**Hand-over after the visit to the schools catalogue buyer**

They want a mobile robot for technology lessons: a small rover on mecanum wheels, carrying a four-axis desktop arm with a soft gripper and a wrist camera. Pupils program it to follow lines, read signs, pick up blocks and carry them away. They expect to sell 1,500 a year.

What it has to do:
- Lift 250 g at 300 mm from the arm's turning axis. Pick parts 25 to 40 mm across from the floor beside the rover and put them on a rear tray.
- Return to a taught point within 0.5 mm.
- Carry 2.5 kg on the tray.
- Drive at 0.8 m/s, and keep all four wheels working with a 5 mm edge under any one of them.
- Notice walls on all four sides, since it also drives sideways.
- Run 2.5 hours at an average of 22 W, on a nominal 12 V system.

Limits:
- Rover at most 520 × 330 mm, for their course lanes. Whole robot at most 8.5 kg, so that a teacher can lift it.
- Indoor use, dry, with rough handling.
- Charges from their 12 V, 5 A adapter with a 5.5 × 2.1 mm plug. USB-C plugs with bodies of 12.35 × 6.5 mm must reach every USB-C socket.
- A stop button ends all driving. The arm may sink then, but must not drop.
- The pupils' control unit lifts off by hand. The arm comes off for repair within ten minutes.

The catalogue price is about €1,900, so it may cost us €650 to make, tooling included.

We assemble and test in our own hall and have a small machine shop. Our regular suppliers cover castings, electronics, springs, plastics by several routes, timber, sheet metal, rubber, profiles, gears, foam, machined parts and finishing.

The designer's answer:

**What the loads come to**

The hand with its camera is estimated at 0.13 kg, so the wrist carries 0.38 kg. If linkages keep the tool level, its offset from the wrist adds nothing to the shoulder torque. With 150 mm links, the rear arm's drive then needs (0.38 + 0.12) × 9.81 × 0.15 + 0.34 × 9.81 × 0.075 = 1.0 N m at most; 0.12 and 0.34 kg are the estimates for the forearm and the rear links. The forearm's drive needs about 0.6 N m.

On the ground, 7.5 kg of robot and 25 N on the tray make about 100 N. The tray's middle lies 73 mm behind the rear axle, so that axle carries about 70 N, or 35 N a wheel.

**Four wheels that all touch**

Mecanum steering needs force from all four wheels. With a rigid chassis, a 5 mm edge lifts one of them. Four sprung wheels would cure that, but need four guides and let the arm's base sway. Instead the rear motors sit on one steel beam that rocks 2° each way on a 6 mm pin. Over a track of 244 mm that takes up 244 × tan 2° = 8.5 mm. The nose, the lowest point, clears the floor by 9.5 mm.

The price is a support triangle: two front wheels and the rear pivot. Midway between the axles it is 61 mm wide each side. The arm stretched sideways with its load moves the centre of mass by (0.38 × 362 + 0.12 × 228 + 0.34 × 89) / 7.75 = 25 mm. With a full tray the margin shrinks to about 38 mm against 19, which still holds.

Each wheel is 96 mm across, with twelve rubber rollers moulded on brass tubes and turning on 3 mm steel pins. The pins are trapped between two glass-filled nylon discs. The same disc serves inside and outside, so two moulds make all eight.

The gearmotors give 0.18 N m at rated current: 4 × 0.18 / 0.048 = 15 N of push. Assuming 5 % rolling resistance, 5 N are needed. A speed of 0.8 m/s is 159 rpm. With about 10 V left at the motor, its 250 rpm at 12 V becomes 208 without load.

**A steel path under the arm**

Bolting the arm to the plastic deck would be cheaper. But its fixings form a 100 mm square, and the tool works up to 342 mm out. To hold 0.5 mm there, the square may tilt by only 0.5 × 100 / 342 = 0.15 mm. So the arm stands on brass posts on a folded 3 mm steel frame, and hull, deck and tail are ABS shells around it.

**Both shoulder motors on the turntable**

A motor at the elbow is the simple layout. Its 270 g would add 0.27 × 9.81 × 0.15 = 0.40 N m to the shoulder, and its leads would flex at each move. Both motors therefore sit on the turntable. One turns the rear arm. The other turns a 25 mm crank, whose push rod works the forearm's tail. Two more parallelograms, made of moulded links and elbow plates, keep the hand level without a wrist motor.

The controller keeps crank and rod between 35° and 135° apart, so the rod's lever never falls under 25 × sin 35° = 14 mm. The reach is then 2 × 150 × sin 67.5° + 65 = 342 mm.

The rear arm is a hollow extrusion, closed against twist. The forearm is a channel that is open where the rod passes.

**Torque within the price**

Strain-wave reducers would remove the backlash, but two of them do not fit a €650 robot. Each shoulder joint gets a NEMA 17 stepper and two spur stages, 19:57 and 18:62, together 10.33:1. At 0.8 A, out of its full 1.5 A, the motor gives 0.42 × 0.8 / 1.5 × 10.33 × 0.9 = 2.1 N m, twice the need, and 3.9 N m for short peaks. A magnetic sensor reads each output shaft, behind the backlash. The gearbox cases are die-cast aluminium, which leads the motors' heat into the bearing plates and the yoke.

The turntable uses a belt, 20:144 teeth. At 0.6 A its motor gives 0.26 × 0.6 × 7.2 × 0.9 = 1.0 N m. Load and hand at full reach have 0.38 × 0.342² = 0.044 kg m², so they accelerate at over 15 rad/s² even with the links added. Two 6805 bearings, 18.5 mm between centres, carry the arm's overturning moment of about 1.75 N m as 1.75 / 0.0185 = 95 N each, far below their static rating of over 2 kN.

The gripper turns about a vertical axis, so gravity asks nothing of it. A load 20 mm off that axis, brought to 200°/s in 0.1 s, needs 0.25 × 0.02² × 35 = 0.004 N m. The small servo has 0.1 N m rated.

**Holding 250 g softly**

Rigid jaws grip harder but can pinch a pupil. Three silicone fingers curl under 100 kPa and open under vacuum, from one 5 V pump and two valves. Each is estimated to press with 1.7 N, so the rated load needs a friction of 2.45 / (3 × 1.7) = 0.48. Dry silicone should give that on a 25 mm part. Smaller parts need more.

**Making 1,500 a year**

This volume pays for moulds, so covers, levelling links and outer housings are ABS with drafted walls, mostly 2 to 2.5 mm thick. Metal plates, crank, rod and frame are laser cut, which needs no tool. The yoke is bent, and its cheeks are then milled parallel in one set-up. Spindle, hubs and shafts are turned. Motors, bearings, belt, pump, battery packs, cameras and fasteners are bought.

**Leads through turning joints**

A slip ring would allow endless turning, but 135° each way already covers the side and the tray. Leads and air tube rise through the hollow spindle's 17 mm bore and twist between two ties. The wrist lead and the tube then climb inside the rear link and cross the elbow in a sleeve. At the wrist, six spring contacts and an air seal meet the hand as it slides home, so no lead hangs from it.

**Building it and getting back in**

The sonars go into the hull first, one on each side, then the loaded frame, then tail and deck. The arm is built separately: base, yoke, linkage, and the gearboxes from both sides. Its floor plate and plinth go on last, once the leads are plugged in. Hand and wheels follow. For repair, four M4 screws, reached through holes in the hull's floor, and two leads free the arm. The control unit is held by two magnets.

**Check against the brief**

- 250 g at 300 mm: torque met, with 342 mm of reach; grip to be tested. With a full load the arm must move well below its top speed.
- Parts of 25 to 40 mm: the finger tips should open to about 50 mm; to be tested.
- Floor to tray: reach met. Finger tips touch the floor with the tool axis 213 to 313 mm from the turning axis, and the tray's middle is 231 mm away.
- 0.5 mm return: to be tested; gear backlash is the risk. The last pair of gears has 0.08 mm of play, which makes 0.08 × 150 / 18.6 = 0.65 mm at a link's end where gravity doesn't hold the teeth to one side. That pair needs less play, or a sprung split gear.
- 2.5 kg on the tray: met. All of it at the tray's middle gives 25 × 132 / 4 / (64 × 2.5² / 6) = 12 MPa in ABS, which yields near 40, and the hull's rear pair of frame screws holds 25 × 231 / 133 = 43 N, under 1 MPa of shear round their heads.
- 0.8 m/s: to be tested on nearly empty packs.
- 5 mm edge: met, with 8.5 mm.
- Walls on four sides: met, one sonar each.
- Lines and signs: there is a camera in the nose and one at the wrist; whether they see enough is to be tested.
- 2.5 hours: met with new, full packs, with 15 % left for losses. Two packs of 2.5 Ah cells would give 54 / 22 = 2.45 hours, before losses. Larger packs would cost mass and money. So both packs have 3.0 Ah cells of the same 18650 size: 2 × 10.8 × 3.0 / 22 = 2.9 hours. They cost a little more and take a fifth longer to charge; the run time after the 3 hours at which the charger stops is to be tested.
- 12 V system: met, with packs of 10.8 V nominal and 12.6 V full.
- 520 × 330 mm: met by the rover, 463 × 289. The arm, drawn sideways, makes that 378 wide, so in the lanes it must point ahead or back; the length is then at most 483.
- 8.5 kg: met, 7.5.
- Indoor use: bearings are shielded; rough handling is to be tested.
- Adapter and USB-C: met, with a 5.5 × 2.1 socket and 13 × 7 windows.
- Stop: the button opens the drive supply. There are no brakes; relays short the shoulder motors' windings, and the arm should sink at 10°/s, or 30 when loaded. To be tested.
- Control unit off by hand: met, with no screws and leads that unplug.
- Arm off in ten minutes: to be tested.
- €650: not costed. Spur gears, shared wheel moulds and tool-free laser cutting serve it, but all parts and moulds must be priced before release.

design.py (build123d, millimetres) builds the pieces and their assembly, and ends with product, the parts list, where each made piece names the folder of its shop programs. Its other words: bodies: what moves as one, the first standing still; joins: how the copies of a body hold; joints: a tree, each at 0 in the pose drawn; stops: copies that meet at the end of a range; loops: pins that close a linkage; couples: gears, screws, belts and cables; rolls: how it runs on the floor; cables: drawn only; order: each copy with the way it comes from, and how far; show: about six seconds of the product at work; along: threaded on before the wire is fixed; limbs: a latch, tab or flap that bends as part of its piece; carries: the load of its use; yearly: how many are made in a year; spec: the ratings, loads, sizes and flows of such a product; drives: what moves each axis; tools: tool points with their payload; tolerances: datums, sizes and fits that matter, by piece. Part 1 of 5:

FILE: design.py
"""Four-axis desktop arm with soft gripper and wrist camera, on a mecanum rover."""
import contextlib
import functools
import math

from build123d import *


DRAFT, SHUT_OFF = 0.7, 3  # on moulded walls, and on faces where the mould shuts
PILOT_S, CLEAR_S = 1.8, 2.5  # holes for 2.2 tapping screws
PILOT_L, CLEAR_L = 2.3, 3.3  # holes for 2.9 tapping screws
CLEAR_M25, CLEAR_M3, CLEAR_M4 = 2.9, 3.4, 4.5
LEAD_IN = 0.3
SIDES = (1, -1)


# ---------------------------------------------------------------- sketches and features
def sin(a):
    return math.sin(math.radians(a))


def cos(a):
    return math.cos(math.radians(a))


def tan(a):
    return math.tan(math.radians(a))


def polar(r, a, about=(0, 0)):
    return about[0] + r * cos(a), about[1] + r * sin(a)


def both(*points):
    """Each point and its mirror image across the x axis."""
    return [(x, s * y) for x, y in points for s in SIDES]


def corners(*points):
    """A polygon of (x, y) or (x, y, corner radius) as a sketch: the circles, anticlockwise, that its outline wraps."""
    points = [(*p, 0)[:3] for p in points]
    if sum(a[0] * b[1] - a[1] * b[0] for a, b in zip(points, points[1:] + points[:1])) < 0:
        points.reverse()
    circles = []
    for a, (x, y, r), b in zip(points[-1:] + points, points, points[1:] + points[:1]):
        u, v = Vector(a[0] - x, a[1] - y).normalized(), Vector(b[0] - x, b[1] - y).normalized()
        centre = Vector(x, y) + (u + v) * (r / abs(u.cross(v).Z)) if r else Vector(x, y)
        circles.append((centre.X, centre.Y, math.copysign(r, v.cross(u).Z)))
    return circles


def mirrored(*points):
    """A polygon that is symmetric about the x axis, from its upper half."""
    return corners(*points, *[(x, -y, *r) for x, y, *r in reversed(points)])


def rect(x0, x1, y0, y1, r=0):
    return corners((x0, y0, r), (x1, y0, r), (x1, y1, r), (x0, y1, r))


def ring_of(count, r, start=0, about=(0, 0)):
    return [polar(r, start + 360 * k / count, about) for k in range(count)]


def hexagon(flats, about=(0, 0), start=0, r=0):
    return corners(*[(*p, r) for p in ring_of(6, flats / 2 / cos(30), start, about)])


def slot(a, b, width):
    return [(*a, width / 2), (*b, width / 2)]


def outline(circles, inset=0.0):
    """The face inside tangents and arcs round the circles (a negative radius is a hollow), moved in by inset."""
    if len(circles) == 1:
        x, y, r = circles[0]
        return Face(Wire([Edge.make_circle(r - inset, Plane((x, y, 0)))]))
    normals = [math.degrees(math.atan2(b[1] - a[1], b[0] - a[0]) - math.acos((a[2] - b[2]) / math.dist(a[:2], b[:2]))) for a, b in zip(circles, circles[1:] + circles[:1])]
    arcs = []
    for (x, y, r), enter, leave in zip(circles, normals[-1:] + normals, normals):
        sweep = (leave - enter) % 360 if r > 0 else -((enter - leave) % 360) if r < 0 else (leave - enter + 180) % 360 - 180
        kept = max(r - inset, 0.2) if r > 0 else min(r - inset, -0.2) if r < 0 else 0
        centre = polar((r - inset - kept) / cos(sweep / 2), enter + sweep / 2, (x, y)) if kept != r - inset else (x, y)
        arcs.append([polar(kept, enter + sweep * f, centre) for f in ((0, 0.5, 1) if kept else (0,))])
    edges = []
    for arc, following in zip(arcs, arcs[1:] + arcs[:1]):
        edges += [Edge.make_three_point_arc(*arc)] if len(arc) > 1 else []
        edges.append(Edge.make_line(arc[-1], following[0]))
    return Face(Wire(edges))


def lofted(levels, on=Plane.XY):
    """A ruled loft through (sketch, height, inset)."""
    return Solid.make_loft([outline(sketch, inset).outer_wire().moved(on.location * Pos(0, 0, z)) for sketch, z, inset in levels], ruled=True)


def slab(sketch, z0, z1, draft=0.0, inset=0.0, on=Plane.XY):
    """The sketch extruded from z0 to z1, narrowing by the draft angle on the way."""
    if draft:
        return lofted([(sketch, z0, inset), (sketch, z1, inset + abs(z1 - z0) * tan(draft))], on)
    return Solid.extrude(outline(sketch, inset).moved(on.location * Pos(0, 0, z0)), on.z_dir * (z1 - z0))


def crowned(sketch, z0, z1, edge, inset=0.0, on=Plane.XY):
    """A drafted extrusion whose far edge is rounded."""
    solid = slab(sketch, z0, z1, DRAFT, inset, on)
    rim = [e for e in solid.edges() if all(abs(on.to_local_coords(e @ f).Z - z1) < 1e-4 for f in (0, 0.5, 1))]
    return solid.fillet(edge, rim)


def rims(shape, *heights):
    """The edges that lie level at these heights."""
    return [e for e in shape.edges() for z in heights if all(abs((e @ f).Z - z) < 1e-3 for f in (0, 0.5, 1))]


def rounded(solid, z, r):
    """The solid with its rim at the height z rounded."""
    return solid.fillet(r, rims(solid, z))


def outside_corner(solid, edge):
    """Whether two faces of the solid meet at the edge in a sharp outside corner."""
    a, b = [f.normal_at(edge @ 0.5) for f in solid.faces() if edge in f.edges()]
    return a.dot(b) < cos(30) and not solid.is_inside(edge @ 0.5 + (a - b) * 0.1)


def block(x0, x1, y0, y1, z0, z1):
    return slab(rect(x0, x1, y0, y1), z0, z1)


def rod(d, z0, z1, at=(0, 0), draft=0.0, on=Plane.XY):
    return slab([(*at, d / 2)], z0, z1, draft, on=on)


def rods(d, z0, z1, points, draft=0.0, on=Plane.XY):
    return [rod(d, z0, z1, at, draft, on) for at in points]


def cored(d, z0, z1, points):
    """Holes that core pins form from z0 to z1: drafted, and d across half way down."""
    return rods(d + abs(z1 - z0) * tan(0.55), z0, z1, points, 0.55)


def pin_seats(d, z0, z1, points, stock=0.0):
    """Holes up from z0, drafted, that grip a pin in their last 3. stock: what the mould leaves there for a reamer."""
    return rods(d - stock, z0, z1, points) + rods(d + 0.1, z1 - 3, z0, points, -0.55)


def spun(*profile, at=(0, 0), on=Plane.XY):
    """A profile of (radius, height) or (radius, height, corner radius), revolved."""
    face = outline(corners(*profile)).moved(Plane.XZ.location)
    return Solid.revolve(face, 360, Axis.Z).moved(on.location * Pos(*at))


def bosses(d, tip, root, points, r, draft=DRAFT):
    """Drafted posts, d across at the tip, that flare with the radius r into the wall whose face is at root."""
    foot, sunk = d / 2 + abs(root - tip) * tan(draft), root + math.copysign(0.5, root - tip)
    return [spun((0, tip), (d / 2, tip), (foot, root, r), (foot + r + 0.1, root), (foot + r + 0.1, sunk), (0, sunk), at=at) for at in points]


def cove(corner, a, b, r, half):
    """A fillet along y, in the corner (x, z) from which two walls run off at the angles a and b. It lies a little within them."""
    within = lambda depth: polar(-depth, (a + b) / 2, corner)
    ends = lambda at: (polar(1.5 * r, a, at), at, polar(1.5 * r, b, at))
    (start, root, end), back = ends(within(0.03)), ends(within(0.5))
    return slab(corners(start, (*root, r), end, *back[::-1]), -half, half, on=ALONG_Y)


def countersinks(d, z, way, points, depth=10, clear=None, on=Plane.XY):
    """Holes for ISO 10642 screws whose heads lie flush with z and whose shanks point the given way."""
    top, bore = 1.12 * d + 0.02, (clear or d + 0.4) / 2
    return [spun((0, z - way), (top, z - way), (top, z), (bore, z + way * (top - bore)), (bore, z + way * depth), (0, z + way * depth), at=at, on=on) for at in points]


def lead_in(d, z, way, at=(0, 0), size=LEAD_IN):
    """The chamfer at the mouth of a bore that runs from z the given way."""
    return spun((0, z), (d / 2 + size, z), (d / 2 + size - 1, z + way), (0, z + way), at=at)


def usb_window(x, board_top):
    """Wide enough for the moulded body of a USB-C plug, 12.35 x 6.5, to reach the socket."""
    return rect(x - 6.5, x + 6.5, board_top + 1.65 - 3.5, board_top + 1.65 + 3.5, 1)


def listed(shapes):
    return [s for item in shapes for s in (item if isinstance(item, list) else [item])]


def join(*shapes):
    add(listed(shapes))


def cut(*shapes):
    add(listed(shapes), mode=Mode.SUBTRACT)


def keep(shape):
    add(shape, mode=Mode.INTERSECT)


def handed(side, about=Plane.XY):
    """Turns the piece being built into its mirror image, for the other side."""
    if side < 0:
        mirror(about=about, mode=Mode.REPLACE)


ALONG_X = Plane.YZ  # sketch in (y, z), height x
ALONG_Y = Plane.XZ  # sketch in (x, z), height -y


def folded(base, flanges, t):
    """Sheet of thickness t: the base, and for each (a, b, face) a square bend of radius t that rises from the edge a to b."""
    parts = [Solid.extrude(base, (0, 0, t))]
    for a, b, face in flanges:
        along = Vector(*b) - Vector(*a)
        upright = Plane(origin=(*a, 2 * t), x_dir=along.normalized(), z_dir=along.normalized().cross(Vector(0, 0, 1)))
        root = outline(rect(0, along.length, 0, t)).moved(upright.location * Pos(0, -2 * t))
        parts.append(Solid.revolve(root, -90, Axis(upright.origin, upright.x_dir)))
        parts.append(Solid.extrude(face.moved(upright.location * Pos(0, 0, t)), upright.z_dir * t))
    return parts


def pierced(sketch, *holes):
    """A face with holes, each a sketch."""
    return Face(outline(sketch).outer_wire(), [outline(h).outer_wire() for h in holes])


def circles(d, points):
    return [[(*p, d / 2)] for p in points]


def gear_teeth(module, teeth, z0, z1, backlash=0.04):
    """An involute spur gear of 20 degrees pressure angle, with a tooth on +x."""
    pitch = module * teeth / 2
    base, tip, root = pitch * cos(20), pitch + module, pitch - 1.25 * module
    involute = lambda r: math.degrees(math.sqrt(max((r / base) ** 2 - 1, 0)) - math.acos(min(base / r, 1)))
    half = lambda r: math.degrees((math.pi * module / 2 - backlash) / 2 / pitch) + involute(pitch) - involute(r)
    radii, edges = (max(base, root), pitch, tip), []
    for k in range(teeth):
        a, following = 360 * k / teeth, 360 * (k + 1) / teeth
        for s in SIDES:
            edges.append(Edge.make_three_point_arc(*[polar(r, a + s * half(r)) for r in radii]))
            edges += [Edge.make_line(polar(root, a + s * half(base)), polar(base, a + s * half(base)))] if base > root else []
        edges.append(Edge.make_line(polar(tip, a - half(tip)), polar(tip, a + half(tip))))
        edges.append(Edge.make_line(polar(root, a + half(radii[0])), polar(root, following - half(radii[0]))))
    return Solid.extrude(Face(Wire(edges)).moved(Pos(0, 0, z0)), (0, 0, z1 - z0))


# ---------------------------------------------------------------- standard parts
PITCH = {2: 0.4, 2.5: 0.45, 3: 0.5, 4: 0.7}


def make_screw(d, length, head, height, socket=0.0, tip=None):
    """A pan or button head screw with a hexagon socket, or else a cross recess."""
    point = tip or (0.38 * d, 0.12 * d)
    with BuildPart() as screw:
        join(spun((0, -length), (point[0], -length), (d / 2, point[1] - length), (d / 2, 0), (head / 2, 0), (head / 2, height * (0.2 if socket else 0.45)), (head * 0.29, height), (0, height)))
        if socket:
            cut(slab(hexagon(socket), height * 0.3, height))
        else:
            cut(block(-0.45 * d, 0.45 * d, -0.1 * d, 0.1 * d, height * 0.4, height), block(-0.1 * d, 0.1 * d, -0.45 * d, 0.45 * d, height * 0.4, height))
    return screw.part


@functools.cache
def make_tapping_screw(d, length):
    return make_screw(d, length, *{2.2: (4.2, 1.8), 2.9: (5.5, 2.4)}[d], tip=(0.1 * d, 0.8 * d))


@functools.cache
def make_pan_screw(d, length):  # ISO 7045
    return make_screw(d, length, *{2.5: (5, 2.1), 3: (5.6, 2.4), 4: (8, 3.1)}[d])


@functools.cache
def make_button_screw(d, length):  # ISO 7380
    return make_screw(d, length, *{2.5: (4.7, 1.4, 1.5), 3: (5.7, 1.65, 2), 4: (7.6, 2.2, 2.5)}[d])


def make_cap_screw(d, length):  # ISO 4762
    head = 1.5 * d + 1
    with BuildPart() as screw:
        join(spun((0, -length), (0.38 * d, -length), (d / 2, 0.12 * d - length), (d / 2, 0), (head / 2, 0), (head / 2, 0.9 * d), (0.45 * head, d), (0, d)))
        cut(slab(hexagon(0.83 * d), 0.45 * d, d))
    return screw.part


@functools.cache
def make_countersunk_screw(d, length):  # ISO 10642
    with BuildPart() as screw:
        join(spun((0, -length), (0.4 * d, -length), (d / 2, 0.1 * d - length), (d / 2, -0.62 * d), (1.12 * d, 0), (0, 0)))
        cut(slab(hexagon(0.65 * d), -0.44 * d, 0))
    return screw.part


@functools.cache
def make_set_screw(d, length):  # ISO 4026; these, and all screws in wheels, hubs, motors and the spindle, go in with thread lock
    with BuildPart() as screw:
        join(spun((0, -length), (0.38 * d, -length), (d / 2, 0.12 * d - length), (d / 2, 0), (0, 0)))
        cut(slab(hexagon(d / 2), -0.39 * length, 0))
    return screw.part


@functools.cache
def make_nut(d, flats, height):
    with BuildPart() as nut:
        join(slab(hexagon(flats), 0, height))
        cut(rod(d, 0, height))
    return nut.part


@functools.cache
def make_ring(bore, outside, high, low=0):
    """A washer, shim, tube or bearing ring."""
    with BuildPart() as ring:
        join(spun((bore / 2, low), (outside / 2, low), (outside / 2, high), (bore / 2, high)))
    return ring.part


def make_inner_ring(bore, outside, width, proud=0):
    return make_ring(bore, bore + 0.32 * (outside - bore), width + proud, -proud)


@functools.cache
def make_outer_ring(bore, outside, width, flange=None):
    """With its shields, which stand back from the faces. flange: its diameter and thickness, at the top."""
    shield, land = bore / 2 + 0.16 * (outside - bore) + 0.05, outside / 2 - 0.13 * (outside - bore)
    rim = [(outside / 2, width - flange[1]), (flange[0] / 2, width - flange[1]), (flange[0] / 2, width)] if flange else [(outside / 2, width)]
    with BuildPart() as ring:
        join(spun((shield, 0.3), (land, 0.3), (land, 0), (outside / 2, 0), *rim, (land, width), (land, width - 0.3), (shield, width - 0.3)))
    return ring.part


WAVE_WASHER, WAVE_HEIGHT = (12.8, 15.6, 0.2), 0.9  # it is 1.9 high when free


def make_wave_washer():
    bore, outside, t = WAVE_WASHER
    wave = lambda d: Edge.make_spline([(*polar(d / 2, a), (WAVE_HEIGHT - t) / 2 * (1 + cos(3 * a))) for a in range(0, 360, 10)], periodic=True)
    with BuildPart() as washer:
        extrude(Face.make_surface_from_curves(wave(bore), wave(outside)), t, dir=(0, 0, 1))
    return washer.part


@functools.cache
def make_dowel(d, length):  # ISO 2338
    with BuildPart() as pin:
        join(spun((0, 0), (0.4 * d, 0), (d / 2, 0.1 * d), (d / 2, length - 0.1 * d), (0.4 * d, length), (0, length)))
    return pin.part


@functools.cache
def make_standoff(d, flats, length, stud=0):
    """A hexagon standoff, tapped at both ends, or with a stud below z = 0."""
    with BuildPart() as post:
        join(slab(hexagon(flats), 0, length))
        cut(rod(d, length - min(2.5 * d, length - 1), length))
        join(rod(d, -stud, 0)) if stud else cut(rod(d, 0, 2.5 * d))
    return post.part


E_CLIP_5, E_CLIP_3 = (5, 11, 0.7), (3.2, 7, 0.6)  # DIN 6799: groove, outside, thickness
MAGNET_D, MAGNET_T = 6, 2.5


def make_e_clip(groove, outside, t):
    with BuildPart() as clip:
        join(rod(outside, 0, t))
        cut(rod(groove, 0, t), slab(mirrored((0, 0.41 * groove), (0.32 * groove, 0.41 * groove), (1.2 * groove, 0.64 * groove)), 0, t))
    return clip.part


def make_disc(d, t):
    """A magnet, or the steel that it holds to."""
    with BuildPart() as disc:
        join(rod(d, 0, t))
    return disc.part


BARB_L, BARB_FLANGE = 4.5, 1


def make_tube_connector():
    """Barbed at both ends, for tube of 2 bore; z = 0 is the middle of its flange."""
    face = BARB_FLANGE / 2
    half = [(2.5, face), (1.05, face), (1.05, face + 2), (1.3, face + 2), (0.9, face + BARB_L), (0.65, face + BARB_L)]
    with BuildPart() as connector:
        join(spun(*half, *[(r, -z) for r, z in reversed(half)]))
    return connector.part


def make_o_ring():
    with BuildPart() as ring:
        Torus(2.25, 0.75)
    return ring.part


# ---------------------------------------------------------------- rover body
WALL = 2.5
COVE, ROOT = WALL / 2, WALL / 4  # radii in the corners between walls, and at the roots of small bosses
AXLE_Z, FRONT_X, REAR_X, WHEEL_Y, WHEEL_R = 50, 151, -118, 122, 48  # heights are from a datum 50 under the axles
DECK_Z, TRAY_Z, RAIL_Z, TRAY_X = 95.5, 90, 97.5, -156
ARM_X, ARM_Z, ARM_BASE = 39, 65.5, 146  # middle, underside and width of the arm's base
LIP_Z = 84  # the sides dip beside the arm
SPLIT_X = -120  # between deck shell and tail shell
# height, nose, half of its flat, shoulder, half width, tail corner, half of the tail's flat, tail
BODY_ROWS = [(30, 232, 53, 206, 93, -207.5, 62, -231), (66, 231.5, 53, 205.5, 92.5, -207, 62, -230.5), (88, 221.5, 41, 193, 85, -208, 61, -228),
             (92.5, 216, 38, 187, 84, -208, 60.5, -227), (DECK_Z, 175, 40, 155, 83.5, -208, 60, -226.5)]
TRAY = mirrored((TRAY_X, 83.5, 3.5), (-208, 83.5, 18), (-226.5, 60, 25))
TRAY_RIM, RECESS_Z = 3.4, ARM_Z - 0.4
CORE_SIDE = [(86.7, 75, 0), (82, 87.7, 40), (81.05, DECK_Z - WALL + 0.03, 0)]  # y, z, radius: just within the side wall and the deck
SKIRT_Y, SKIRT_Z = 104, 66
SKIRT = mirrored((112, 88), (41, SKIRT_Y + 0.4, 6), (-46, SKIRT_Y + 0.4, 6), (-92, 88))
SEAM = [(-280, 50), (-150, 50), (-132, 61.5), (-104, 61.5), (-86, 56), (-22, 45), (41, 45), (66, 56), (128, 56), (138, 59.5), (162, 59.5), (177, 42.5), (280, 42.5)]
BEVEL, BEVEL_RUNS = 2.5, [(-50, 55, 45), (168, 280, 42.5)]  # along the lower edge of skirt and nose: from, to, height
NOSE_NOTCH = [(-47, 41), (-32, 48.5), (32, 48.5), (47, 41)]
HULL_Z, HULL_RIM, NOSE_RIM, HULL_NOSE, HULL_Y, HULL_TAIL = 20, 62, 55.5, 228.6, 89.5, -227.6
HULL_PLAN = mirrored((HULL_NOSE, 52, 23), (204, HULL_Y, 37), (-205.5, HULL_Y, 15), (HULL_TAIL, 61, 22))
CHIN_X, CHIN_Z = (135, 165), 11.5  # the nose hangs lower
TOWER_Z, NOSE_ROOF = 80, 91.7
DECK_TOWERS, TAIL_TOWERS = both((196, 45), (121, 70), (-45, 76)), both((-163, 66), (-200, 54))
DECK_HOLES, TAIL_HOLES, DIMPLES = both((138, 70), (157, 70), (133, 18), (151, 25)), both((-147, 75), (-128, 75)), {7: both((119.5, 78)), 5: both((-53, 54))}
BUTTONS = [(-101, -65), (-70.5, -65)]  # stop, power
BOX_X, BOX_L, BOX_W, BOX_H, BOX_SEAT, BOX_FOOT = -87, 80, 95, 21.5, 94, 3.5  # the controller
BOX_FIXINGS, KEEPER = both((0, 30)), (10, 1)  # two magnets hold it on steel discs; it lifts off by hand, so that its side sockets can be plugged
LEAD_HOLES = [(-70, 68)]
ARM_POSTS = both((ARM_X - 50, 50), (ARM_X + 50, 50))
LENS_Z, PORT_Z, HOOD_HALF, HOOD_LIP = 73, 58.7, 15, (232.4, 67.2)  # the camera's hood stands proud of the nose, over a bevel
NOSE_LIGHT, SIDE_LIGHT, LIGHT_PLAY = (174, 218, 79.5, 86), (2, 32, 50, 55), 0.12
# The light guides go in from inside. Their gates lie behind the shell's wall, on a flange or a tab, where the vestige stands free
LIGHT_FLANGE, LIGHT_BACK, LIGHT_SEAT = 1.5, SKIRT_Y - 3.9, SKIRT_Y - 2.5
GATE_TAB, GATE_TAB_Z = [(173.6, 81.6), (176.4, 81.6), (176.6, 84.9), (173.9, 84.9)], (81.2, 83.8)
SONAR_Z, SONAR_PITCH, SONAR_CAN, SONAR_FOOT_Z, SONAR_FEET = 37, 26, 16, 30, both((-14, 29))
SONAR_AT = [(HULL_NOSE - 0.4, 0, 0), (16, HULL_Y - 0.4, 90), (HULL_TAIL + 0.4, 0, 180), (16, 0.4 - HULL_Y, 270)]  # x, y, heading
JACK_AT = (43, 37)  # y, z in the tail
FRAME_Z, FRAME_T, BEAM_T = 23.5, 3, 2
FRAME_TOP = FRAME_Z + FRAME_T
FRAME_SCREWS = both((124, 40), (40, 52), (-93, 46))
VISION_POSTS = both((182, 14))
HULL_BOSSES = [(x + u * cos(a) - v * sin(a), y + u * sin(a) + v * cos(a)) for x, y, a in SONAR_AT for u, v in SONAR_FEET]


def body_plan(nose, nose_y, shoulder, half, corner, tail_y, tail):
    return mirrored((nose, nose_y, 25), (shoulder, half, 40), (corner, half, 18), (tail, tail_y, 25))


def recess_plan():
    half = ARM_BASE / 2 + 0.8
    return rect(ARM_X - half, ARM_X + half, -half, half, 15)


def arm_recess(t):
    return rounded(slab(recess_plan(), RECESS_Z - t, 101, -DRAFT, -t), RECESS_Z - t, COVE + t)


def side_dip(t):
    return slab(corners((-24, LIP_Z, 2), (93, LIP_Z, 4), (107, 101), (-26.5, 101)), -120, 120, inset=-t, on=ALONG_Y)


def skirts(t):
    ledge = corners(*[(s * y, z, r) for s in SIDES for y, z, r in [(112, 25, 0), (112, SKIRT_Z - 3.7, 0), (90, 72.5, 10), (84, 84, 0)][::s]])
    solid = (slab(SKIRT, 30 - t, 90, DRAFT, t) & slab(ledge, -100, 120, inset=t, on=ALONG_X)).solid()
    if t != WALL:
        return solid
    flanks = [f for f in solid.faces() if abs(f.normal_at().Z) < 0.1 and abs(f.normal_at().Y) > 0.5]
    return solid.fillet(COVE, [e for f in flanks for e in f.edges() if min((e @ 0).Z, (e @ 1).Z) > 60])


@functools.cache
def body_skin(t):
    """The white body's outside, moved in by t."""
    sink = (t, 0, 0.6 * t, 0.95 * t, t)
    across = (t, 1.03 * t, 1.03 * t, t, t)
    hood = [(corners((-HOOD_HALF, 64), (HOOD_HALF, 64), (half, top, 6), (-half, top, 6)), x, t) for x, half, top in ((215, 9, 88), (240, 6, 78.5))]
    brow = corners((200, 60), (224, 60), HOOD_LIP, (HOOD_LIP[0] - 1.3, 92), (200, 92))
    tray = slab(TRAY, TRAY_Z - t, 101, -3, TRAY_RIM - t)
    with BuildPart() as skin:
        join(lofted([(body_plan(*row[1:]), row[0] - dz, inset) for row, dz, inset in zip(BODY_ROWS, sink, across)]))
        join(skirts(t))
        join(lofted(hood, ALONG_X) & (slab(rect(200, 231.4, -20, 20), 65.5, 90, 1, t) if t else slab(brow, -20, 20, on=ALONG_Y)))
        if not t:
            join(slab(TRAY, DECK_Z - 1, RAIL_Z, 3, 0.2))
        cut(tray if t else rounded(tray, TRAY_Z, COVE), arm_recess(t), side_dip(t))
        cut(slab(rect(BOX_X - BOX_L / 2, BOX_X + BOX_L / 2, -BOX_W / 2, BOX_W / 2, 8), BOX_SEAT - t, 101, -5, -0.6 - t))
    return skin.part


def body_room():
    """The inside of the white body. Two plain cores with rounded edges, which lie just within the walls, leave the coves under deck and tray."""
    t, low = WALL - 0.03, CORE_SIDE[0][1]
    core = slab(corners(*[(s * y, z, r) for s in SIDES for y, z, r in CORE_SIDE[::s]]), -240, 240, on=ALONG_X)
    core = core.cut(arm_recess(t), side_dip(t), slab(rect(-260, TRAY_X - TRAY_RIM + t, -120, 120), TRAY_Z - t, 101, -3)).solid()
    creases = [e for e in core.edges() if e.center().Z > low + 4 and abs(e.center().X) < 239 and outside_corner(core, e)]
    corner, tail_y, tail = BODY_ROWS[2][5:]
    tail_core = slab(mirrored((TRAY_X + 6, 88), (corner, BODY_ROWS[2][4], 18), (tail, tail_y, 25)), TRAY_Z - t, 82, -27, 3)
    with BuildPart() as room:
        join(body_skin(WALL))
        cut(block(-235, 235, -100, 100, low + 2, 100) - core.fillet(COVE, creases))
        cut(block(-235, TRAY_X - 4, -100, 100, 83, 100) - rounded(tail_core, TRAY_Z - t, COVE))
    return room.part


def under_seam(lift=0.0):
    """All that lies below the white shells' lower edge."""
    side = slab(corners(*[(x, z + lift) for x, z in SEAM], (280, 0), (-280, 0)), -150, 150, on=ALONG_Y)
    return side + slab(corners(*[(y, z + lift) for y, z in NOSE_NOTCH]), 215, 280, on=ALONG_X)


def split_ridge():
    """A ridge of the core across the shells' open end, within the wall's thickness: core and cavity shut on its flanks, which lean 6 degrees."""
    half, low, high = BODY_ROWS[1][4] - WALL / 2, 58, BODY_ROWS[1][0] + 1.5
    return slab(corners((-half, low), (half, low), (half - (high - low) * tan(6), high), ((high - low) * tan(6) - half, high)), SPLIT_X - 20, SPLIT_X + 20, on=ALONG_X)


def light_window(size, side, inset=0.0):
    wall = corners(*[(x, side * y) for x, y in ((0, 95), (160, 95), (170, 78), (187, 74), (215, 40), (230, 40), (230, 140), (0, 140))])
    return (slab(rect(*size, 1.5), 0, -side * 130, -0.55, inset + tan(0.55) * (SKIRT_Y - 2.2 if size == SIDE_LIGHT else 65), ALONG_Y) & slab(wall, 40, 100)).solid()


def light_recess(side):
    return light_window(NOSE_LIGHT, side, -1.2) - body_skin(0.5)


def bevel_zones():
    return [block(x0, x1, -150, 150, z - 1, z + BEVEL) for x0, x1, z in BEVEL_RUNS]


def bevels():
    plans = SKIRT, body_plan(*BODY_ROWS[0][1:])
    return [zone - lofted([(plan, z - 1, 2), (plan, z + BEVEL + 0.5, -0.05)]) for zone, plan, (_, _, z) in zip(bevel_zones(), plans, BEVEL_RUNS)]


def nose_ports():
    return [rod(9, 228, 250, (0, LENS_Z), on=ALONG_X), slab(rect(-15, -1.5, PORT_Z - 1.7, PORT_Z + 0.7, 0.5), 228, 250, on=ALONG_X),
            slab(usb_window(8.5, NOSE_RIM + 1.6), 228, 250, on=ALONG_X), *[slab(rect(*span, PORT_Z - 4.4, PORT_Z + 4.4, 1), 230.9, 250, on=ALONG_X) for span in ((-17, -0.3), (1, 17))]]


def lead_outlet():
    return slab(rect(14, 28, 76.8, 82.8, 1.5), LIP_Z - 8, 101, -3)  # beside the arm's three sockets


@functools.cache
def body_shell():
    with BuildPart() as shell:
        join(body_skin(0))
        cut(body_room())
        cut(under_seam())
    return shell.part


def shell_bosses(points, roof, top):
    join(bosses(6, TOWER_Z, roof, points, ROOT))
    cut(cored(PILOT_L, TOWER_Z, top, points))


def make_deck_shell():
    keepers = [(BOX_X + x, y) for x, y in BOX_FIXINGS]
    with BuildPart() as shell:
        join(body_shell() & slab(rect(SPLIT_X, 250, -130, 130), 40, 110, 0.55, -0.1))
        shell_bosses(DECK_TOWERS[:2], NOSE_ROOF, 91)
        shell_bosses(DECK_TOWERS[2:], DECK_Z - WALL, 91)
        join(bosses(KEEPER[0] + 3.1, BOX_SEAT + 2.5, BOX_SEAT, keepers, ROOT))  # cups that locate the controller
        cut(rods(2.5, 90, 100, DECK_HOLES), *[rods(d, DECK_Z - 0.7, 100, points) for d, points in DIMPLES.items()], rods(12.2, 90, 100, BUTTONS), rods(14, 90, 100, LEAD_HOLES))
        cut(rods(9, 60, 70, ARM_POSTS), rods(KEEPER[0] + 0.2, BOX_SEAT, 100, keepers, -DRAFT), lead_outlet())
        cut(nose_ports(), [light_window(size, side) for size in (NOSE_LIGHT, SIDE_LIGHT) for side in SIDES])
        cut([light_recess(side) for side in SIDES], bevels())
    return shell.part


def make_tail_shell():
    with BuildPart() as shell:
        join(body_shell() & slab(rect(-250, SPLIT_X, -130, 130), 40, 110, 0.55, -0.1))
        shell_bosses(TAIL_TOWERS, TRAY_Z - WALL, 88)
        join([slab(rect(-224.5, -221, y - 4, y + 4, 1), TRAY_Z - 1, TRAY_Z + 1.2, 5) for y in (-30, 0, 30)])  # lugs that locate a cargo box
        cut(rods(2.5, 90, 100, TAIL_HOLES))
    return shell.part


def light_layer(outer, inner, inset):
    join(light_window(NOSE_LIGHT, 1, inset) & body_skin(outer))
    cut(body_skin(inner))


def make_nose_light(side):
    with BuildPart() as light:
        light_layer(1, WALL, LIGHT_PLAY)
        join(slab(corners(*GATE_TAB), *GATE_TAB_Z))
        handed(side, Plane.XZ)
    return light.part


def make_nose_led_strip(side):
    with BuildPart() as strip:
        light_layer(WALL, WALL + 1, 0.8)
        keep(block(GATE_TAB[2][0] + 0.5, 250, 0, 120, 0, 120))
        handed(side, Plane.XZ)
    return strip.part


def make_side_light():
    with BuildPart() as light:
        join(slab(rect(*SIDE_LIGHT, 1.5), -LIGHT_SEAT, 0.5 - SKIRT_Y, inset=LIGHT_PLAY, on=ALONG_Y))
        join(slab(rect(*SIDE_LIGHT, 1.5), -LIGHT_BACK, -LIGHT_SEAT, inset=-LIGHT_FLANGE, on=ALONG_Y))
    return light.part


def make_side_led_strip():
    with BuildPart() as strip:
        join(slab(rect(*SIDE_LIGHT), 1 - LIGHT_BACK, -LIGHT_BACK, inset=0.6, on=ALONG_Y))
    return strip.part


def over_keel(t):
    return slab(corners((-250, HULL_Z), (CHIN_X[0], HULL_Z, 20), (CHIN_X[1], CHIN_Z, 20), (250, CHIN_Z), (250, 120), (-250, 120)), -120, 120, inset=t, on=ALONG_Y)


@functools.cache
def hull_skin(t):
    return (slab(HULL_PLAN, HULL_RIM + t, 10, 0.6, t) & over_keel(t)).solid()


def over_rim():
    return slab(corners((-300, HULL_RIM), (186, HULL_RIM), (192, NOSE_RIM), (300, NOSE_RIM), (300, 130), (-300, 130)), -150, 150, on=ALONG_Y)


def sonar_plane(x, y, heading):
    return Plane(origin=(x, y, SONAR_Z), x_dir=(-sin(heading), cos(heading), 0), z_dir=(cos(heading), sin(heading), 0))


def sonar_holes(at):
    return rods(SONAR_CAN + 0.5, -3, 25, [(s * SONAR_PITCH / 2, 0) for s in SIDES], on=sonar_plane(*at))


def jack_hole():
    return [rod(8.2, HULL_TAIL + 3.5, -250, JACK_AT, on=ALONG_X), rod(11, HULL_TAIL + 0.5, -250, JACK_AT, on=ALONG_X)]


def axle_notches():
    return [slab(corners((x - 10, 70), (x - 8, low, 7.5), (x + 8, low, 7.5), (x + 10, 70)), s * 84, s * 95, on=ALONG_Y) for x, low in ((FRONT_X, 41.5), (REAR_X, 38.5)) for s in SIDES]


def make_hull():
    towers, room = DECK_TOWERS + TAIL_TOWERS, hull_skin(WALL)
    floor = lambda at: (HULL_Z if at[0] < CHIN_X[0] else CHIN_Z) + WALL
    with BuildPart() as hull:
        join(hull_skin(0))
        cut(room.fillet(COVE, [e for e in room.edges() if e.center().Z < HULL_Z + WALL + 1 and outside_corner(room, e)]))
        cut(over_rim())
        for d, tip, points, r, draft in ((11, TOWER_Z, towers, COVE, DRAFT), (5, SONAR_FOOT_Z, HULL_BOSSES, ROOT, 1), (8, NOSE_RIM, VISION_POSTS, COVE, DRAFT)):
            join(*[bosses(d, tip, floor(at), [at], r, draft) for at in points])
        join(rods(10, HULL_Z + 1, FRAME_Z, FRAME_SCREWS))
        cut(rods(6.8, TOWER_Z - WALL, 10, towers, -DRAFT), rods(CLEAR_L, 70, 90, towers), cored(PILOT_S, SONAR_FOOT_Z, HULL_Z + 3, HULL_BOSSES))
        cut(countersinks(3, HULL_Z, 1, FRAME_SCREWS), rods(10, 15, 25, ARM_POSTS), cored(PILOT_L, NOSE_RIM, 45, VISION_POSTS), rods(4.6, 42.5, 10, VISION_POSTS, -DRAFT))
        cut(axle_notches(), [hole for at in SONAR_AT for hole in sonar_holes(at)], jack_hole())
    return hull.part


def make_sonar():
    """Two 16 cans on a 45 x 18 board; the origin lies between their faces."""
    with BuildPart() as sonar:
        join(block(-13.6, -12, -22.5, 22.5, -9, 9), rods(SONAR_CAN, -12, 0, [(s * SONAR_PITCH / 2, 0) for s in SIDES], on=ALONG_X))
        join(block(-15, -13.6, -18, 18, -6, 2), block(-16.8, -13.6, -5, 5, 4, 9))  # chips and plug
        cut(rods(SONAR_CAN - 1.6, -0.5, 0, [(s * SONAR_PITCH / 2, 0) for s in SIDES], on=ALONG_X))
    return sonar.part


def make_sonar_mesh():
    with BuildPart() as mesh:
        join(rods(SONAR_CAN - 1.6, -0.5, -0.1, [(s * SONAR_PITCH / 2, 0) for s in SIDES], on=ALONG_X))
    return mesh.part


def make_sonar_holder():
    half = [(-19.5, 24.6), (-10.2, 24.6), (-10.2, 21.4), (-12, 21.4), (-12, 22.6), (-13.6, 22.6), (-13.6, 20), (-17.5, 20)]
    with BuildPart() as holder:
        join(slab(mirrored(*half), 0, 10, 0.6))
        join([slab(rect(-18, -10.4, *sorted((s * 23.5, s * 33)), 2), 0, 2) for s in SIDES])
        cut(rods(CLEAR_S, 0, 2, SONAR_FEET))
    return holder.part


def make_push_button():
    """12 mm panel button; the panel's face is z = 0."""
    with BuildPart() as body:
        join(spun((0, -14), (6, -14), (6, 0), (8.3, 0), (6.3, 4), (5.6, 4), (5.6, 1), (0, 1)), [block(x - 0.2, x + 0.2, -1.2, 1.2, -18, -14) for x in (-3, 3)])
    return body.part


def make_push_button_cap():
    with BuildPart() as cap:
        join(spun((0, 1), (5.5, 1), (5.5, 4.2), (3.6, 7, 4), (0, 7.4)))
    return cap.part


def make_jack():
    with BuildPart() as jack:
        join(spun((0, -13), (3.25, -13), (3.25, -8), (4, -8), (4, 0), (5, 0), (5, 2), (2.8, 2), (2.8, -7), (1, -7), (1, 1), (0, 1)))
    return jack.part


def make_vision_module():
    """Board with camera, card slot and USB socket; z = 0 is its underside."""
    with BuildPart() as module:
        join(slab(rect(177, 228.4, -20, 20, 2), 0, 1.6), block(214, 228.4, -15, -1.5, 1.6, 3.6), block(221, 228.4, 4, 13, 1.6, 4.8), block(190, 202, -6, 6, 1.6, 3))
        join(block(211, 212.6, -6, 6, 1.6, 22), block(212.6, 220, -4.5, 4.5, LENS_Z - NOSE_RIM - 4.5, LENS_Z - NOSE_RIM + 4.5), rod(8, 220, 227.8, (0, LENS_Z - NOSE_RIM), on=ALONG_X))
        join(block(178, 183, -6, 6, 1.6, 6))  # plug
        cut(rods(3.2, 0, 2, VISION_POSTS), block(222, 229, 4.5, 12.5, 2.1, 4.3), block(220, 229, -14, -2.5, 2.1, 3))
    return module.part


# ---------------------------------------------------------------- frame, axles and supply
MOTOR_Y, MOTOR_OFFSET, MOTOR_RING = 81, 7, 31
FRAME_Y, ROCK, BEAM_Z, BEAM_X, BEAM_HALF, PIVOT_Z = 60, 2, 27.5, REAR_X - MOTOR_OFFSET, 21, 44
SPINE_Y = (BEAM_Z - FRAME_TOP + (PIVOT_Z - BEAM_Z) * (1 - 1 / cos(ROCK))) / tan(ROCK)  # the beam stops on the spine's edge
PIVOT_SHIM, PIVOT_PLAY, PIVOT_FLOAT = 0.5, 0.4, 2  # two clips hold the beam's rear flange to the rear tab; the front flange floats, so that no bend decides the play
PIVOT_TABS = (-BEAM_HALF - 2 * BEAM_T - PIVOT_SHIM, BEAM_HALF + 2 * BEAM_T + PIVOT_FLOAT)  # the inner faces of the frame's tabs, from the beam's middle
FRONT_MOTOR_HOLES = [polar(MOTOR_RING / 2, a, (0, MOTOR_OFFSET)) for a in (90, 210, 330)]
REAR_MOTOR_HOLES = [polar(MOTOR_RING / 2, a, (-MOTOR_OFFSET, 0)) for a in (60, 120, 180)]
PACK, PACK_AT, CRADLE_FEET = (68, 55, 19), both((-54, 30.5)), [(-39.5, 0), (39.5, 0)]
PAD, PAD_SQUEEZED = (60, 36, 2), 1.4
ROVER_BOARD, ROVER_BOARD_X, ROVER_BOARD_Z = (126, 84), 59, FRAME_TOP + 5
ROVER_BOARD_HOLES = both((-58, 37), (58, 37), (0, 37))
ROVER_PLUGS = {"left pack": (-55.5, 25), "right pack": (-55.5, -25), "charger": (-19, 0), "rear sonar": (-57, -6), "rear left wheel": (-44, 36), "arm": (-28, 37), "controller": (-13, 36),
               "left sonar": (12, 36), "left side light": (24, 36), "front left wheel": (43, 36), "rear right wheel": (-44, -36), "stop": (-28, -34), "power": (-14, -34), "right sonar": (12, -36),
               "right side light": (24, -36), "front right wheel": (43, -36), "left nose light": (57, 24), "vision": (57, 8), "front sonar": (57, -8), "right nose light": (57, -24)}
CRADLE_SCREWS = [(x + u, y) for x, y in PACK_AT for u, _ in CRADLE_FEET]
FRAME_TAPS = FRAME_SCREWS + CRADLE_SCREWS + [(ROVER_BOARD_X + x, y) for x, y in ROVER_BOARD_HOLES]


def pivot_flange(root, t, width):
    """A tab with the pivot's eye; where the flange is wider than the tab, the rest is a low rib."""
    high, middle = PIVOT_Z - root - 2 * t, width / 2
    rib = [(middle, 6, 2), (16, 6, 4)] if middle > 16 else []
    half = [(middle, 0, 0), *rib, (10, high + 7, 6)]
    return pierced(corners(*[(middle + u, v, r) for u, v, r in half], *[(middle - u, v, r) for u, v, r in reversed(half)]), [(middle, high, 3.1)])


def motor_flange(root, t, width, axle, top, holes, way):
    high = AXLE_Z - root - 2 * t
    return pierced(corners((0, 0), (width, 0), (width, high + top, 8), (0, high + top, 8)), [(axle, high, 6.15)], *circles(CLEAR_M3, [(axle + way * x, high + z) for x, z in holes]))


def frame_sheet():
    t = FRAME_T
    ear, front, rear = MOTOR_Y - t, BEAM_X + PIVOT_TABS[1] + 2 * t, BEAM_X + PIVOT_TABS[0] + t
    plan = mirrored((171, ear), (131, ear), (131, FRAME_Y - 4, 2), (110, FRAME_Y - 4, 2), (110, FRAME_Y), (-90, FRAME_Y), (-90, 54, 2), (-99, 54, 3), (-99, SPINE_Y, 2), (rear + 4, SPINE_Y, 2), (rear + 4, 10), (rear, 10))
    lance = corners((front, -10), (front, 10), (front + 4, 10), (front + 4, 13), (front - 31, 13), (front - 31, -13), (front + 4, -13), (front + 4, -10))
    base = pierced(plan, lance, *circles(CLEAR_M4, ARM_POSTS))
    rib = outline(corners((0, 0), (200, 0), (200, 9, 3), (0, 9, 3)))
    flanges = [((x, 10), (x, -10), pivot_flange(FRAME_Z, t, 20)) for x in (front, rear)] + [((110, FRAME_Y), (-90, FRAME_Y), rib), ((-90, -FRAME_Y), (110, -FRAME_Y), rib)]
    flanges += [((FRONT_X + s * 20, s * ear), (FRONT_X - s * 20, s * ear), motor_flange(FRAME_Z, t, 40, 20, 27, FRONT_MOTOR_HOLES, 1)) for s in SIDES]
    return base, flanges, t


def make_frame():
    with BuildPart() as frame:
        join(folded(*frame_sheet()))
        cut(rods(3, 0, FRAME_T, FRAME_TAPS))
    return frame.part


def beam_sheet():
    t, half, reach = BEAM_T, BEAM_HALF, 72
    ear = MOTOR_Y - t
    side = [(half, reach), (half - 2, reach), (half - 2, reach + 2.5), (half, reach + 2.5), (half, ear)]
    base = outline(mirrored(*side, *[(-x, y) for x, y in reversed(side)]))
    flanges = [((s * half, -s * reach), (s * half, s * reach), pivot_flange(BEAM_Z, t, 2 * reach)) for s in SIDES]
    flanges += [((s * half, s * ear), (-s * half, s * ear), motor_flange(BEAM_Z, t, 2 * half, half - s * MOTOR_OFFSET, 19, REAR_MOTOR_HOLES, -s)) for s in SIDES]
    return base, flanges, t


def make_rocking_beam():
    with BuildPart() as beam:
        join(folded(*beam_sheet()))
    return beam.part


PIVOT_GRIP = FRAME_T + BEAM_T + 2 * PIVOT_SHIM + PIVOT_PLAY
PIVOT_D, PIVOT_ENDS, PIVOT_CHAMFER, GROOVE_W = 6, (-3, 61), 0.5, 0.75
PIVOT_GROOVES = (-E_CLIP_5[2], PIVOT_GRIP + E_CLIP_5[2] - GROOVE_W)


def make_pivot_pin():
    """z = 0 is the outside of the rear tab."""
    r, (rear, front), c = PIVOT_D / 2, PIVOT_ENDS, PIVOT_CHAMFER
    with BuildPart() as pin:
        join(spun((0, rear), (r - c, rear), (r, rear + c), (r, front - c), (r - c, front), (0, front)))
        cut([rod(PIVOT_D + 1, z, z + GROOVE_W) - rod(E_CLIP_5[0], z, z + GROOVE_W) for z in PIVOT_GROOVES])
    return pin.part


def make_wheel_motor():
    """37 mm gearmotor with Hall encoder: the shaft is z, the gearbox's middle lies at -y."""
    middle = (0, -MOTOR_OFFSET)
    with BuildPart() as motor:
        join(spun((0, 0), (18.5, 0), (18.5, -3), (18.2, -3), (18.2, -22), (17.25, -22), (17.25, -52.8, 2), (5, -52.8), (5, -55.3), (16.2, -55.3), (16.2, -56.9), (7, -56.9), (7, -65.8), (0, -65.8), at=middle))
        join(rod(12, 0, 6), block(-7.5, 7.5, -21, -15, -62.3, -56.9))
        cut(rods(3, -3.5, 0, ring_of(6, MOTOR_RING / 2, 30, middle)), rod(6.06, -6, 6))
    return motor.part


def make_wheel_motor_shaft():
    with BuildPart() as shaft:
        join(spun((0, -5.9), (3, -5.9), (3, 20.5), (2.5, 21), (0, 21)))
        cut(block(-3, 3, 2.5, 4, 9, 21))
    return shaft.part


def make_battery_pack():
    """Three 18650 cells and their protection board in shrink sleeve."""
    with BuildPart() as pack:
        join(slab(rect(-PACK[1] / 2, PACK[1] / 2, 0, PACK[2], 9), -PACK[0] / 2, PACK[0] / 2, on=ALONG_X))
        fillet([e for e in pack.edges() if abs(e.center().X) > 1], 1)  # the sleeve draws in round the ends
    return pack.part


def make_battery_pad():
    with BuildPart() as pad:
        join(block(-PAD[0] / 2, PAD[0] / 2, -PAD[1] / 2, PAD[1] / 2, 0, PAD[2]))
    return pad.part


def cradle_skin(t):
    return crowned(rect(-PACK[0] / 2, PACK[0] / 2, -PACK[1] / 2, PACK[1] / 2, 1), -t, PAD_SQUEEZED + PACK[2] + 1.6 - t, 2.4 - t, t - 2)


def make_battery_cradle():
    with BuildPart() as cradle:
        join(cradle_skin(0), slab(rect(-43.5, 43.5, -5, 5, 3), 0, 2.5))
        cut(cradle_skin(1.6), rods(CLEAR_M3, 0, 3, CRADLE_FEET), slab(rect(-22, 30, -18, 18, 5), 10, 30))
    return cradle.part


def make_board(size, holes, d=3.2, corner=2):
    with BuildPart() as board:
        join(slab(rect(-size[0] / 2, size[0] / 2, -size[1] / 2, size[1] / 2, corner), 0, 1.6))
        cut(rods(d, 0, 1.6, holes))
    return board.part


def make_rover_board():
    return make_board(ROVER_BOARD, ROVER_BOARD_HOLES)


# ---------------------------------------------------------------- mecanum wheels
ROLLERS, ROLLER_R, ROLLER_END_R, TYRE_L, CORE_L, CORE_D, PIN_L = 12, 7, 5.6, 32, 33, 6, 40
ROLLER_CIRCLE = WHEEL_R - ROLLER_R
DISC_W, WEB, WELL_R, BOLT_R, POCKET_Z, HUB_HEX = 22.5, 3, 14.5, 26, 4, 12
WHEEL_BOLTS = ring_of(6, BOLT_R, 90)
HUB_L, HUB_BORE_L, HUB_SCREW_Z = 30, 15, 8


def make_tyre():
    with BuildPart() as tyre:
        with BuildSketch(Plane.XZ):
            with BuildLine():
                crown = ThreePointArc((ROLLER_END_R, -TYRE_L / 2), (ROLLER_R, 0), (ROLLER_END_R, TYRE_L / 2))
                Polyline(crown @ 1, (CORE_D / 2, TYRE_L / 2), (CORE_D / 2, -TYRE_L / 2), crown @ 0)
            make_face()
        revolve(axis=Axis.Z)
    return tyre.part


def make_roller_core():
    with BuildPart() as core:
        join(rod(CORE_D, -CORE_L / 2, CORE_L / 2))
        cut(rod(3.2, -CORE_L / 2, CORE_L / 2))
    return core.part


def disc_plate(t):
    """All that lies under the disc's domed face, moved in by t."""
    return spun((0, -1 - t), (60, -1 - t), (60, DISC_W - 8.5 - t), (35, DISC_W - t, 20 - 4 * t), (0, DISC_W - t))

def make_wheel_disc(hand):
    """Half a wheel, from its middle plane outward; the same piece serves inside and outside."""
    turned = lambda x, y, a: (x * cos(a) - y * sin(a), x * sin(a) + y * cos(a))
    tip = [(ROLLER_CIRCLE - 0.2, 11.6, 3), (ROLLER_CIRCLE - 0.3, 14, 3)]
    rim = [c for k in range(ROLLERS) for c in [*[(*turned(x, y, 30 * k), r) for x, y, r in tip], (*polar(48, 30 * k + 32.5), -8.5)]]
    slant = Plane(origin=(ROLLER_CIRCLE, 0, 0), x_dir=(1, 0, 0), z_dir=(0, 1, 1))
    lug = slab(tip, 21, 11, DRAFT, 0.05) & disc_plate(1) & slab(rect(-9, 9, -9, 9), CORE_L / 2 + 0.2, 30, on=slant)
    end = PIN_L / 2 + 0.1
    seat = rod(3.1, 10, end, on=slant) + slab(corners((7, 7), (end * cos(45), end * cos(45)), (end * cos(45) + 1.1, end * cos(45) - 1.1), (end * cos(45) + 1.2, 7)), ROLLER_CIRCLE - 1.55, ROLLER_CIRCLE + 1.55, on=ALONG_X)
    with BuildPart() as disc:
        join(slab(rim, 14, DISC_W + 1) & disc_plate(0))
        cut(disc_plate(WALL))
        join(spun((WELL_R + 2.2, 0), (WELL_R + 2.6, 21), (0, 21), (0, 0)), spun((29.8, 0), (31.4, 0), (31.7, 21), (29.5, 21)), rods(8.6, 0, 21, WHEEL_BOLTS, -DRAFT))
        reach = lambda edge: math.hypot((edge @ 0.5).X, (edge @ 0.5).Y)
        fillet([e for e in disc.edges() if e.length > 19 and abs((e @ 0.5).Z - 10) < 1 and 29 < reach(e) < 30 and abs((e @ 0.5).Y) > 1], COVE + 0.25)  # between bosses and ring
        fillet([e for e in rims(disc, DISC_W - WALL) if reach(e) < 32], COVE)
        cut(spun((0, WEB), (WELL_R - 0.3, WEB), (WELL_R, DISC_W - 1.5), (WELL_R + 1.5, DISC_W), (0, DISC_W)))
        join(slab(hexagon(HUB_HEX + 5, r=2), WEB, 13, DRAFT))
        fillet(rims(disc, WEB), COVE)
        cut(slab(hexagon(HUB_HEX + 0.06), WEB, 14, -0.5), rod(CLEAR_M4, 0, WEB), rods(CLEAR_M3, 0, POCKET_Z, WHEEL_BOLTS))
        cut([slab(hexagon(5.7, at, 30, ROOT), POCKET_Z, DISC_W, -0.6) for at in WHEEL_BOLTS])
        join([lug.rotate(Axis.Z, 30 * k) for k in range(ROLLERS)])
        cut([seat.rotate(Axis.Z, 30 * k) for k in range(ROLLERS)])
        cut([slab(slot(polar(19, a), polar(26, a), 2.2), DISC_W - 0.6, DISC_W) for a in range(0, 360, 60)])
        cut([slab(slot(polar(19, a), polar(19, a + 60), 2), DISC_W - 0.5, DISC_W).translate(Vector(*polar(2.2, a + 30))) for a in (60, 240)])
        handed(hand, Plane.XZ)
    return disc.part


def make_hub_cap():
    with BuildPart() as cap:
        join(spun((0, 20), (WELL_R + 0.25, 20, 0.6), (WELL_R + 0.2, 16), (WELL_R - 0.5, 15), (WELL_R - 1.8, 15), (WELL_R - 2, 18), (0, 18)))
    return cap.part


def make_wheel_hub():
    with BuildPart() as hub:
        join(slab(hexagon(HUB_HEX), 0, HUB_L))
        keep(spun((0, 0), (7.5, 0), (7.5, HUB_L - 1.7), (5.8, HUB_L), (0, HUB_L)))
        cut(rod(6, 0, HUB_BORE_L), rod(4, HUB_BORE_L, HUB_L), rod(4, 0, -7, (0, HUB_SCREW_Z), on=ALONG_Y))
    return hub.part


# ---------------------------------------------------------------- controller
BOX_WALL, BOX_BOARD, BOX_BOARD_Z = 2, (74, 89), 6.5  # a USB plug passes 1.1 over the rover's power button
BOX_SCREWS, BOX_SEAM = both((32, 39.5), (-32, 39.5)), 3.2  # a groove runs round the top, this far from the edge
KEYPAD_AT, KEYPAD_D, KEY_PITCH, DISPLAY_AT = (0, -6), 42, 14, (0, 30)
KEYS = [KEYPAD_AT, *ring_of(4, KEY_PITCH, 0, KEYPAD_AT)]
SIDE_PORTS = [(-27.5, 7), (-15, 11), (-0.5, 11), (14, 11), (28, 11)]  # y, width
POWER_PORTS, BOX_USB = [(-21, 10, 11.5), (-8.5, 12, 8), (6.5, 15, 8)], 22.3  # x, width, height: jack, 12 V, USB host
DATA_PORTS = [(-17.5, 17, 7), (0, 12, 8), (17.5, 17, 7)]
DISPLAY_PLUG = (0, 22)


def box_plan():
    return rect(-BOX_L / 2, BOX_L / 2, -BOX_W / 2, BOX_W / 2, 8)


def box_skin(t):
    return crowned(box_plan(), -t, BOX_H - t, max(2.5 - t, 0.5), t)


def box_ports():
    """The windows in the walls toward +x, -x, -y and +y."""
    floor = BOX_BOARD_Z + 1.4
    ends = lambda ports, s: [slab(rect(x - w / 2, x + w / 2, floor, floor + h, 0.5), s * (BOX_W / 2 - 2.6), s * 80, on=ALONG_Y) for x, w, h in ports]
    sides = [[slab(rect(y - w / 2, y + w / 2, floor, floor + 5.5, 0.5), s * (BOX_L / 2 - 2.6), s * 80, on=ALONG_X) for y, w in SIDE_PORTS]
             + [slab(rect(-34, 36, floor - 1.5, floor + 9, 1.5), s * (BOX_L / 2 - 0.6), s * 80, on=ALONG_X)] for s in SIDES]
    usb = slab(usb_window(BOX_USB, BOX_BOARD_Z + 1.6), BOX_W / 2 - 2.6, 80, on=ALONG_Y)
    return [*sides, [*ends(POWER_PORTS, 1), usb], ends(DATA_PORTS, -1)]


def make_controller_case():
    with BuildPart() as case:
        join(box_skin(0))
        cut(box_skin(BOX_WALL), slab(box_plan(), BOX_H - 0.3, BOX_H, -10, BOX_SEAM) - slab(box_plan(), BOX_H - 0.3, BOX_H, 10, BOX_SEAM + 0.6))
        join(rods(4.6, BOX_BOARD_Z + 1.6, BOX_H - 1, BOX_SCREWS, -DRAFT))
        cut(cored(PILOT_S, BOX_BOARD_Z, BOX_H - 4, BOX_SCREWS), rod(KEYPAD_D + 0.4, 15, 25, KEYPAD_AT), slab(rect(-15, 15, DISPLAY_AT[1] - 8, DISPLAY_AT[1] + 8, 1.5), 15, 25), *box_ports())
    return case.part


def make_controller_floor():
    with BuildPart() as floor:
        join(slab(box_plan(), 0, 1.8, inset=BOX_WALL + 0.4))
        join(rods(6, 1, BOX_BOARD_Z, BOX_SCREWS, DRAFT), rods(8.4, 1, -BOX_FOOT, BOX_SCREWS, 2), rods(KEEPER[0] - 0.2, 1, KEEPER[1] - BOX_FOOT, BOX_FIXINGS, 2))
        cut(rods(4.8, 0, -BOX_FOOT, BOX_SCREWS, -1), cored(CLEAR_S, BOX_BOARD_Z, 0, BOX_SCREWS), rods(MAGNET_D + 0.06, -BOX_FOOT, KEEPER[1] + MAGNET_T - BOX_FOOT, BOX_FIXINGS))
    return floor.part


def make_keypad():
    top = BOX_H + 0.6
    with BuildPart() as pad:
        join(spun((0, top), (KEYPAD_D / 2, top, 0.8), (KEYPAD_D / 2, BOX_H - BOX_WALL), (KEYPAD_D / 2 + 2, BOX_H - BOX_WALL), (KEYPAD_D / 2 + 2, BOX_H - BOX_WALL - 1.2), (0, BOX_H - BOX_WALL - 1.2), at=KEYPAD_AT))
        join(rods(4, BOX_H - 3, BOX_BOARD_Z + 1.6 + 5.25, KEYS, 2), rods(4, BOX_H - 3, BOX_BOARD_Z + 1.4, ring_of(4, 20, 45, KEYPAD_AT), 2))
        cut(spun((6.5, top - 1), (7.7, top - 1), (7.7, top), (6.5, top), at=KEYPAD_AT), [slab(slot(polar(7.2, a, KEYPAD_AT), polar(19, a, KEYPAD_AT), 1), top - 0.8, top) for a in range(45, 360, 90)])
    return pad.part


def make_display(width, height):
    """A display module; its glass is z = 0 and faces up."""
    with BuildPart() as display:
        join(block(-width / 2, width / 2, -height / 2, height / 2, -2.6, 0))
    return display.part


def make_controller_board():
    return make_board(BOX_BOARD, BOX_SCREWS, 2.5, 5)


# ---------------------------------------------------------------- arm: axes, as (y, z) in the arm's plane
LINK, CRANK = 150, 25
J2_POSE, J3_POSE = -9, 44.3  # rear arm forward of upright, forearm below level
SHOULDER = (-20, 165)
REAR_OFFSET, FORE_OFFSET = (25.5, 10.5), (-18, 20.5)  # of the two levelling links
TOOL_X, TILT_AT = -64.7, (-64.5, 31)  # from the wrist pivot
REAR_ANGLE = 90 + J2_POSE


def plus(a, b):
    return a[0] + b[0], a[1] + b[1]


ELBOW = polar(LINK, REAR_ANGLE, SHOULDER)
WRIST = polar(-LINK, J3_POSE, ELBOW)
CRANK_PIN, TAIL_PIN = polar(CRANK, J3_POSE, SHOULDER), polar(CRANK, J3_POSE, ELBOW)
REAR_FOOT, REAR_TOP = plus(SHOULDER, REAR_OFFSET), plus(ELBOW, REAR_OFFSET)
FORE_TOP, FORE_FOOT = plus(ELBOW, FORE_OFFSET), plus(WRIST, FORE_OFFSET)
PIVOT_BEARING, ROD_BEARING = (4, 8, 3), (4, 9, 4)  # MR84 and 684
PIVOT_FLANGE, ROD_FLANGE, PROUD = (9.2, 0.6), (10.3, 1), 0.4  # a flange stops each on its face, and the inner rings stand proud in place of shims
SEAT_DEPTH = PIVOT_BEARING[2] - PIVOT_FLANGE[1]
PIN_D, PIN_SEAT = 3.99, 3.97  # the pins are 4 g6: they slide through the bearings, and are pressed only into their seats
PIN_HOLE, PIVOT_SEAT, FLANGE_ROOM = 3.96, 7.96, 9.6  # in the mouldings; the first two are reamed
COLLAR, SEAM_GAP, PRESS = 5.2, 0.02, 0.01

# ---------------------------------------------------------------- arm base; heights are from the datum
J1 = (0, SHOULDER[0])
PLINTH_TOP, BASE_TOP, BASE_WALL, BASE_R, TOP_PLATE = 73.5, 130, 2, 15, 1.5
FLOOR_Z, BASE_POST, DECK_T, BASE_COVE = 71.5, 30, 3, BASE_WALL / 2
FLOOR_TOP = FLOOR_Z + DECK_T
BASE_DECK = FLOOR_TOP + BASE_POST
DECK_TOP = BASE_DECK + DECK_T
BASE_POSTS = [(s * x, y) for x, y in ((45, -62), (62, 61)) for s in SIDES]
BASE_SHELL_SCREWS = both((62, 35), (-62, 35))
PLINTH_SCREWS = both((62, 45), (-62, 45))  # they carry only the plinth, and take 0.3 N m
BASE_FIXINGS = [(x - ARM_X, y) for x, y in ARM_POSTS]
ARM_BUTTON = (56, -57)
J1_TEETH, BELT_PITCH, BELT_TEETH, BELT_W, BELT_Z, J1_MOTOR_ANGLE = (20, 144), 2, 168, 10, 113.6, 118  # GT2, 6.4 teeth in mesh
J1_RADII = [n * BELT_PITCH / 2 / math.pi for n in J1_TEETH]


def belt_centres():
    small, large = J1_RADII
    c = 75
    for _ in range(20):
        lean = math.asin((large - small) / c)
        c = (BELT_TEETH * BELT_PITCH - math.pi * (small + large) - 2 * lean * (large - small)) / 2 / math.cos(lean)
    return c


J1_MOTOR = polar(belt_centres(), J1_MOTOR_ANGLE, J1)
NEMA, NEMA_HOLES, NEMA_PILOT = 42.3, both((15.5, 15.5), (-15.5, 15.5)), 22  # NEMA 17
# The motors are ordered with these shafts, flats and lead exits. Pinions and pulley have D bores: they slide on by hand to the flat's end, with retaining compound
J1_MOTOR_L, J1_SHAFT, J1_FLAT, SHOULDER_MOTOR_L, SHOULDER_SHAFT, SHOULDER_FLAT = 28, 15, 11.7, 40, 12.5, 8
MOTOR_BORE, BORE_FLAT, GROMMET = 5.02, 2.02, 2
J1_LEAD_Z, SHOULDER_LEAD_Z = 4.5 - J1_MOTOR_L, -4  # from the motor's face: in the rear cap, and in the front cap
SENSOR_BOARD, SENSOR_HOLES = (16, 36), both((0, 15))
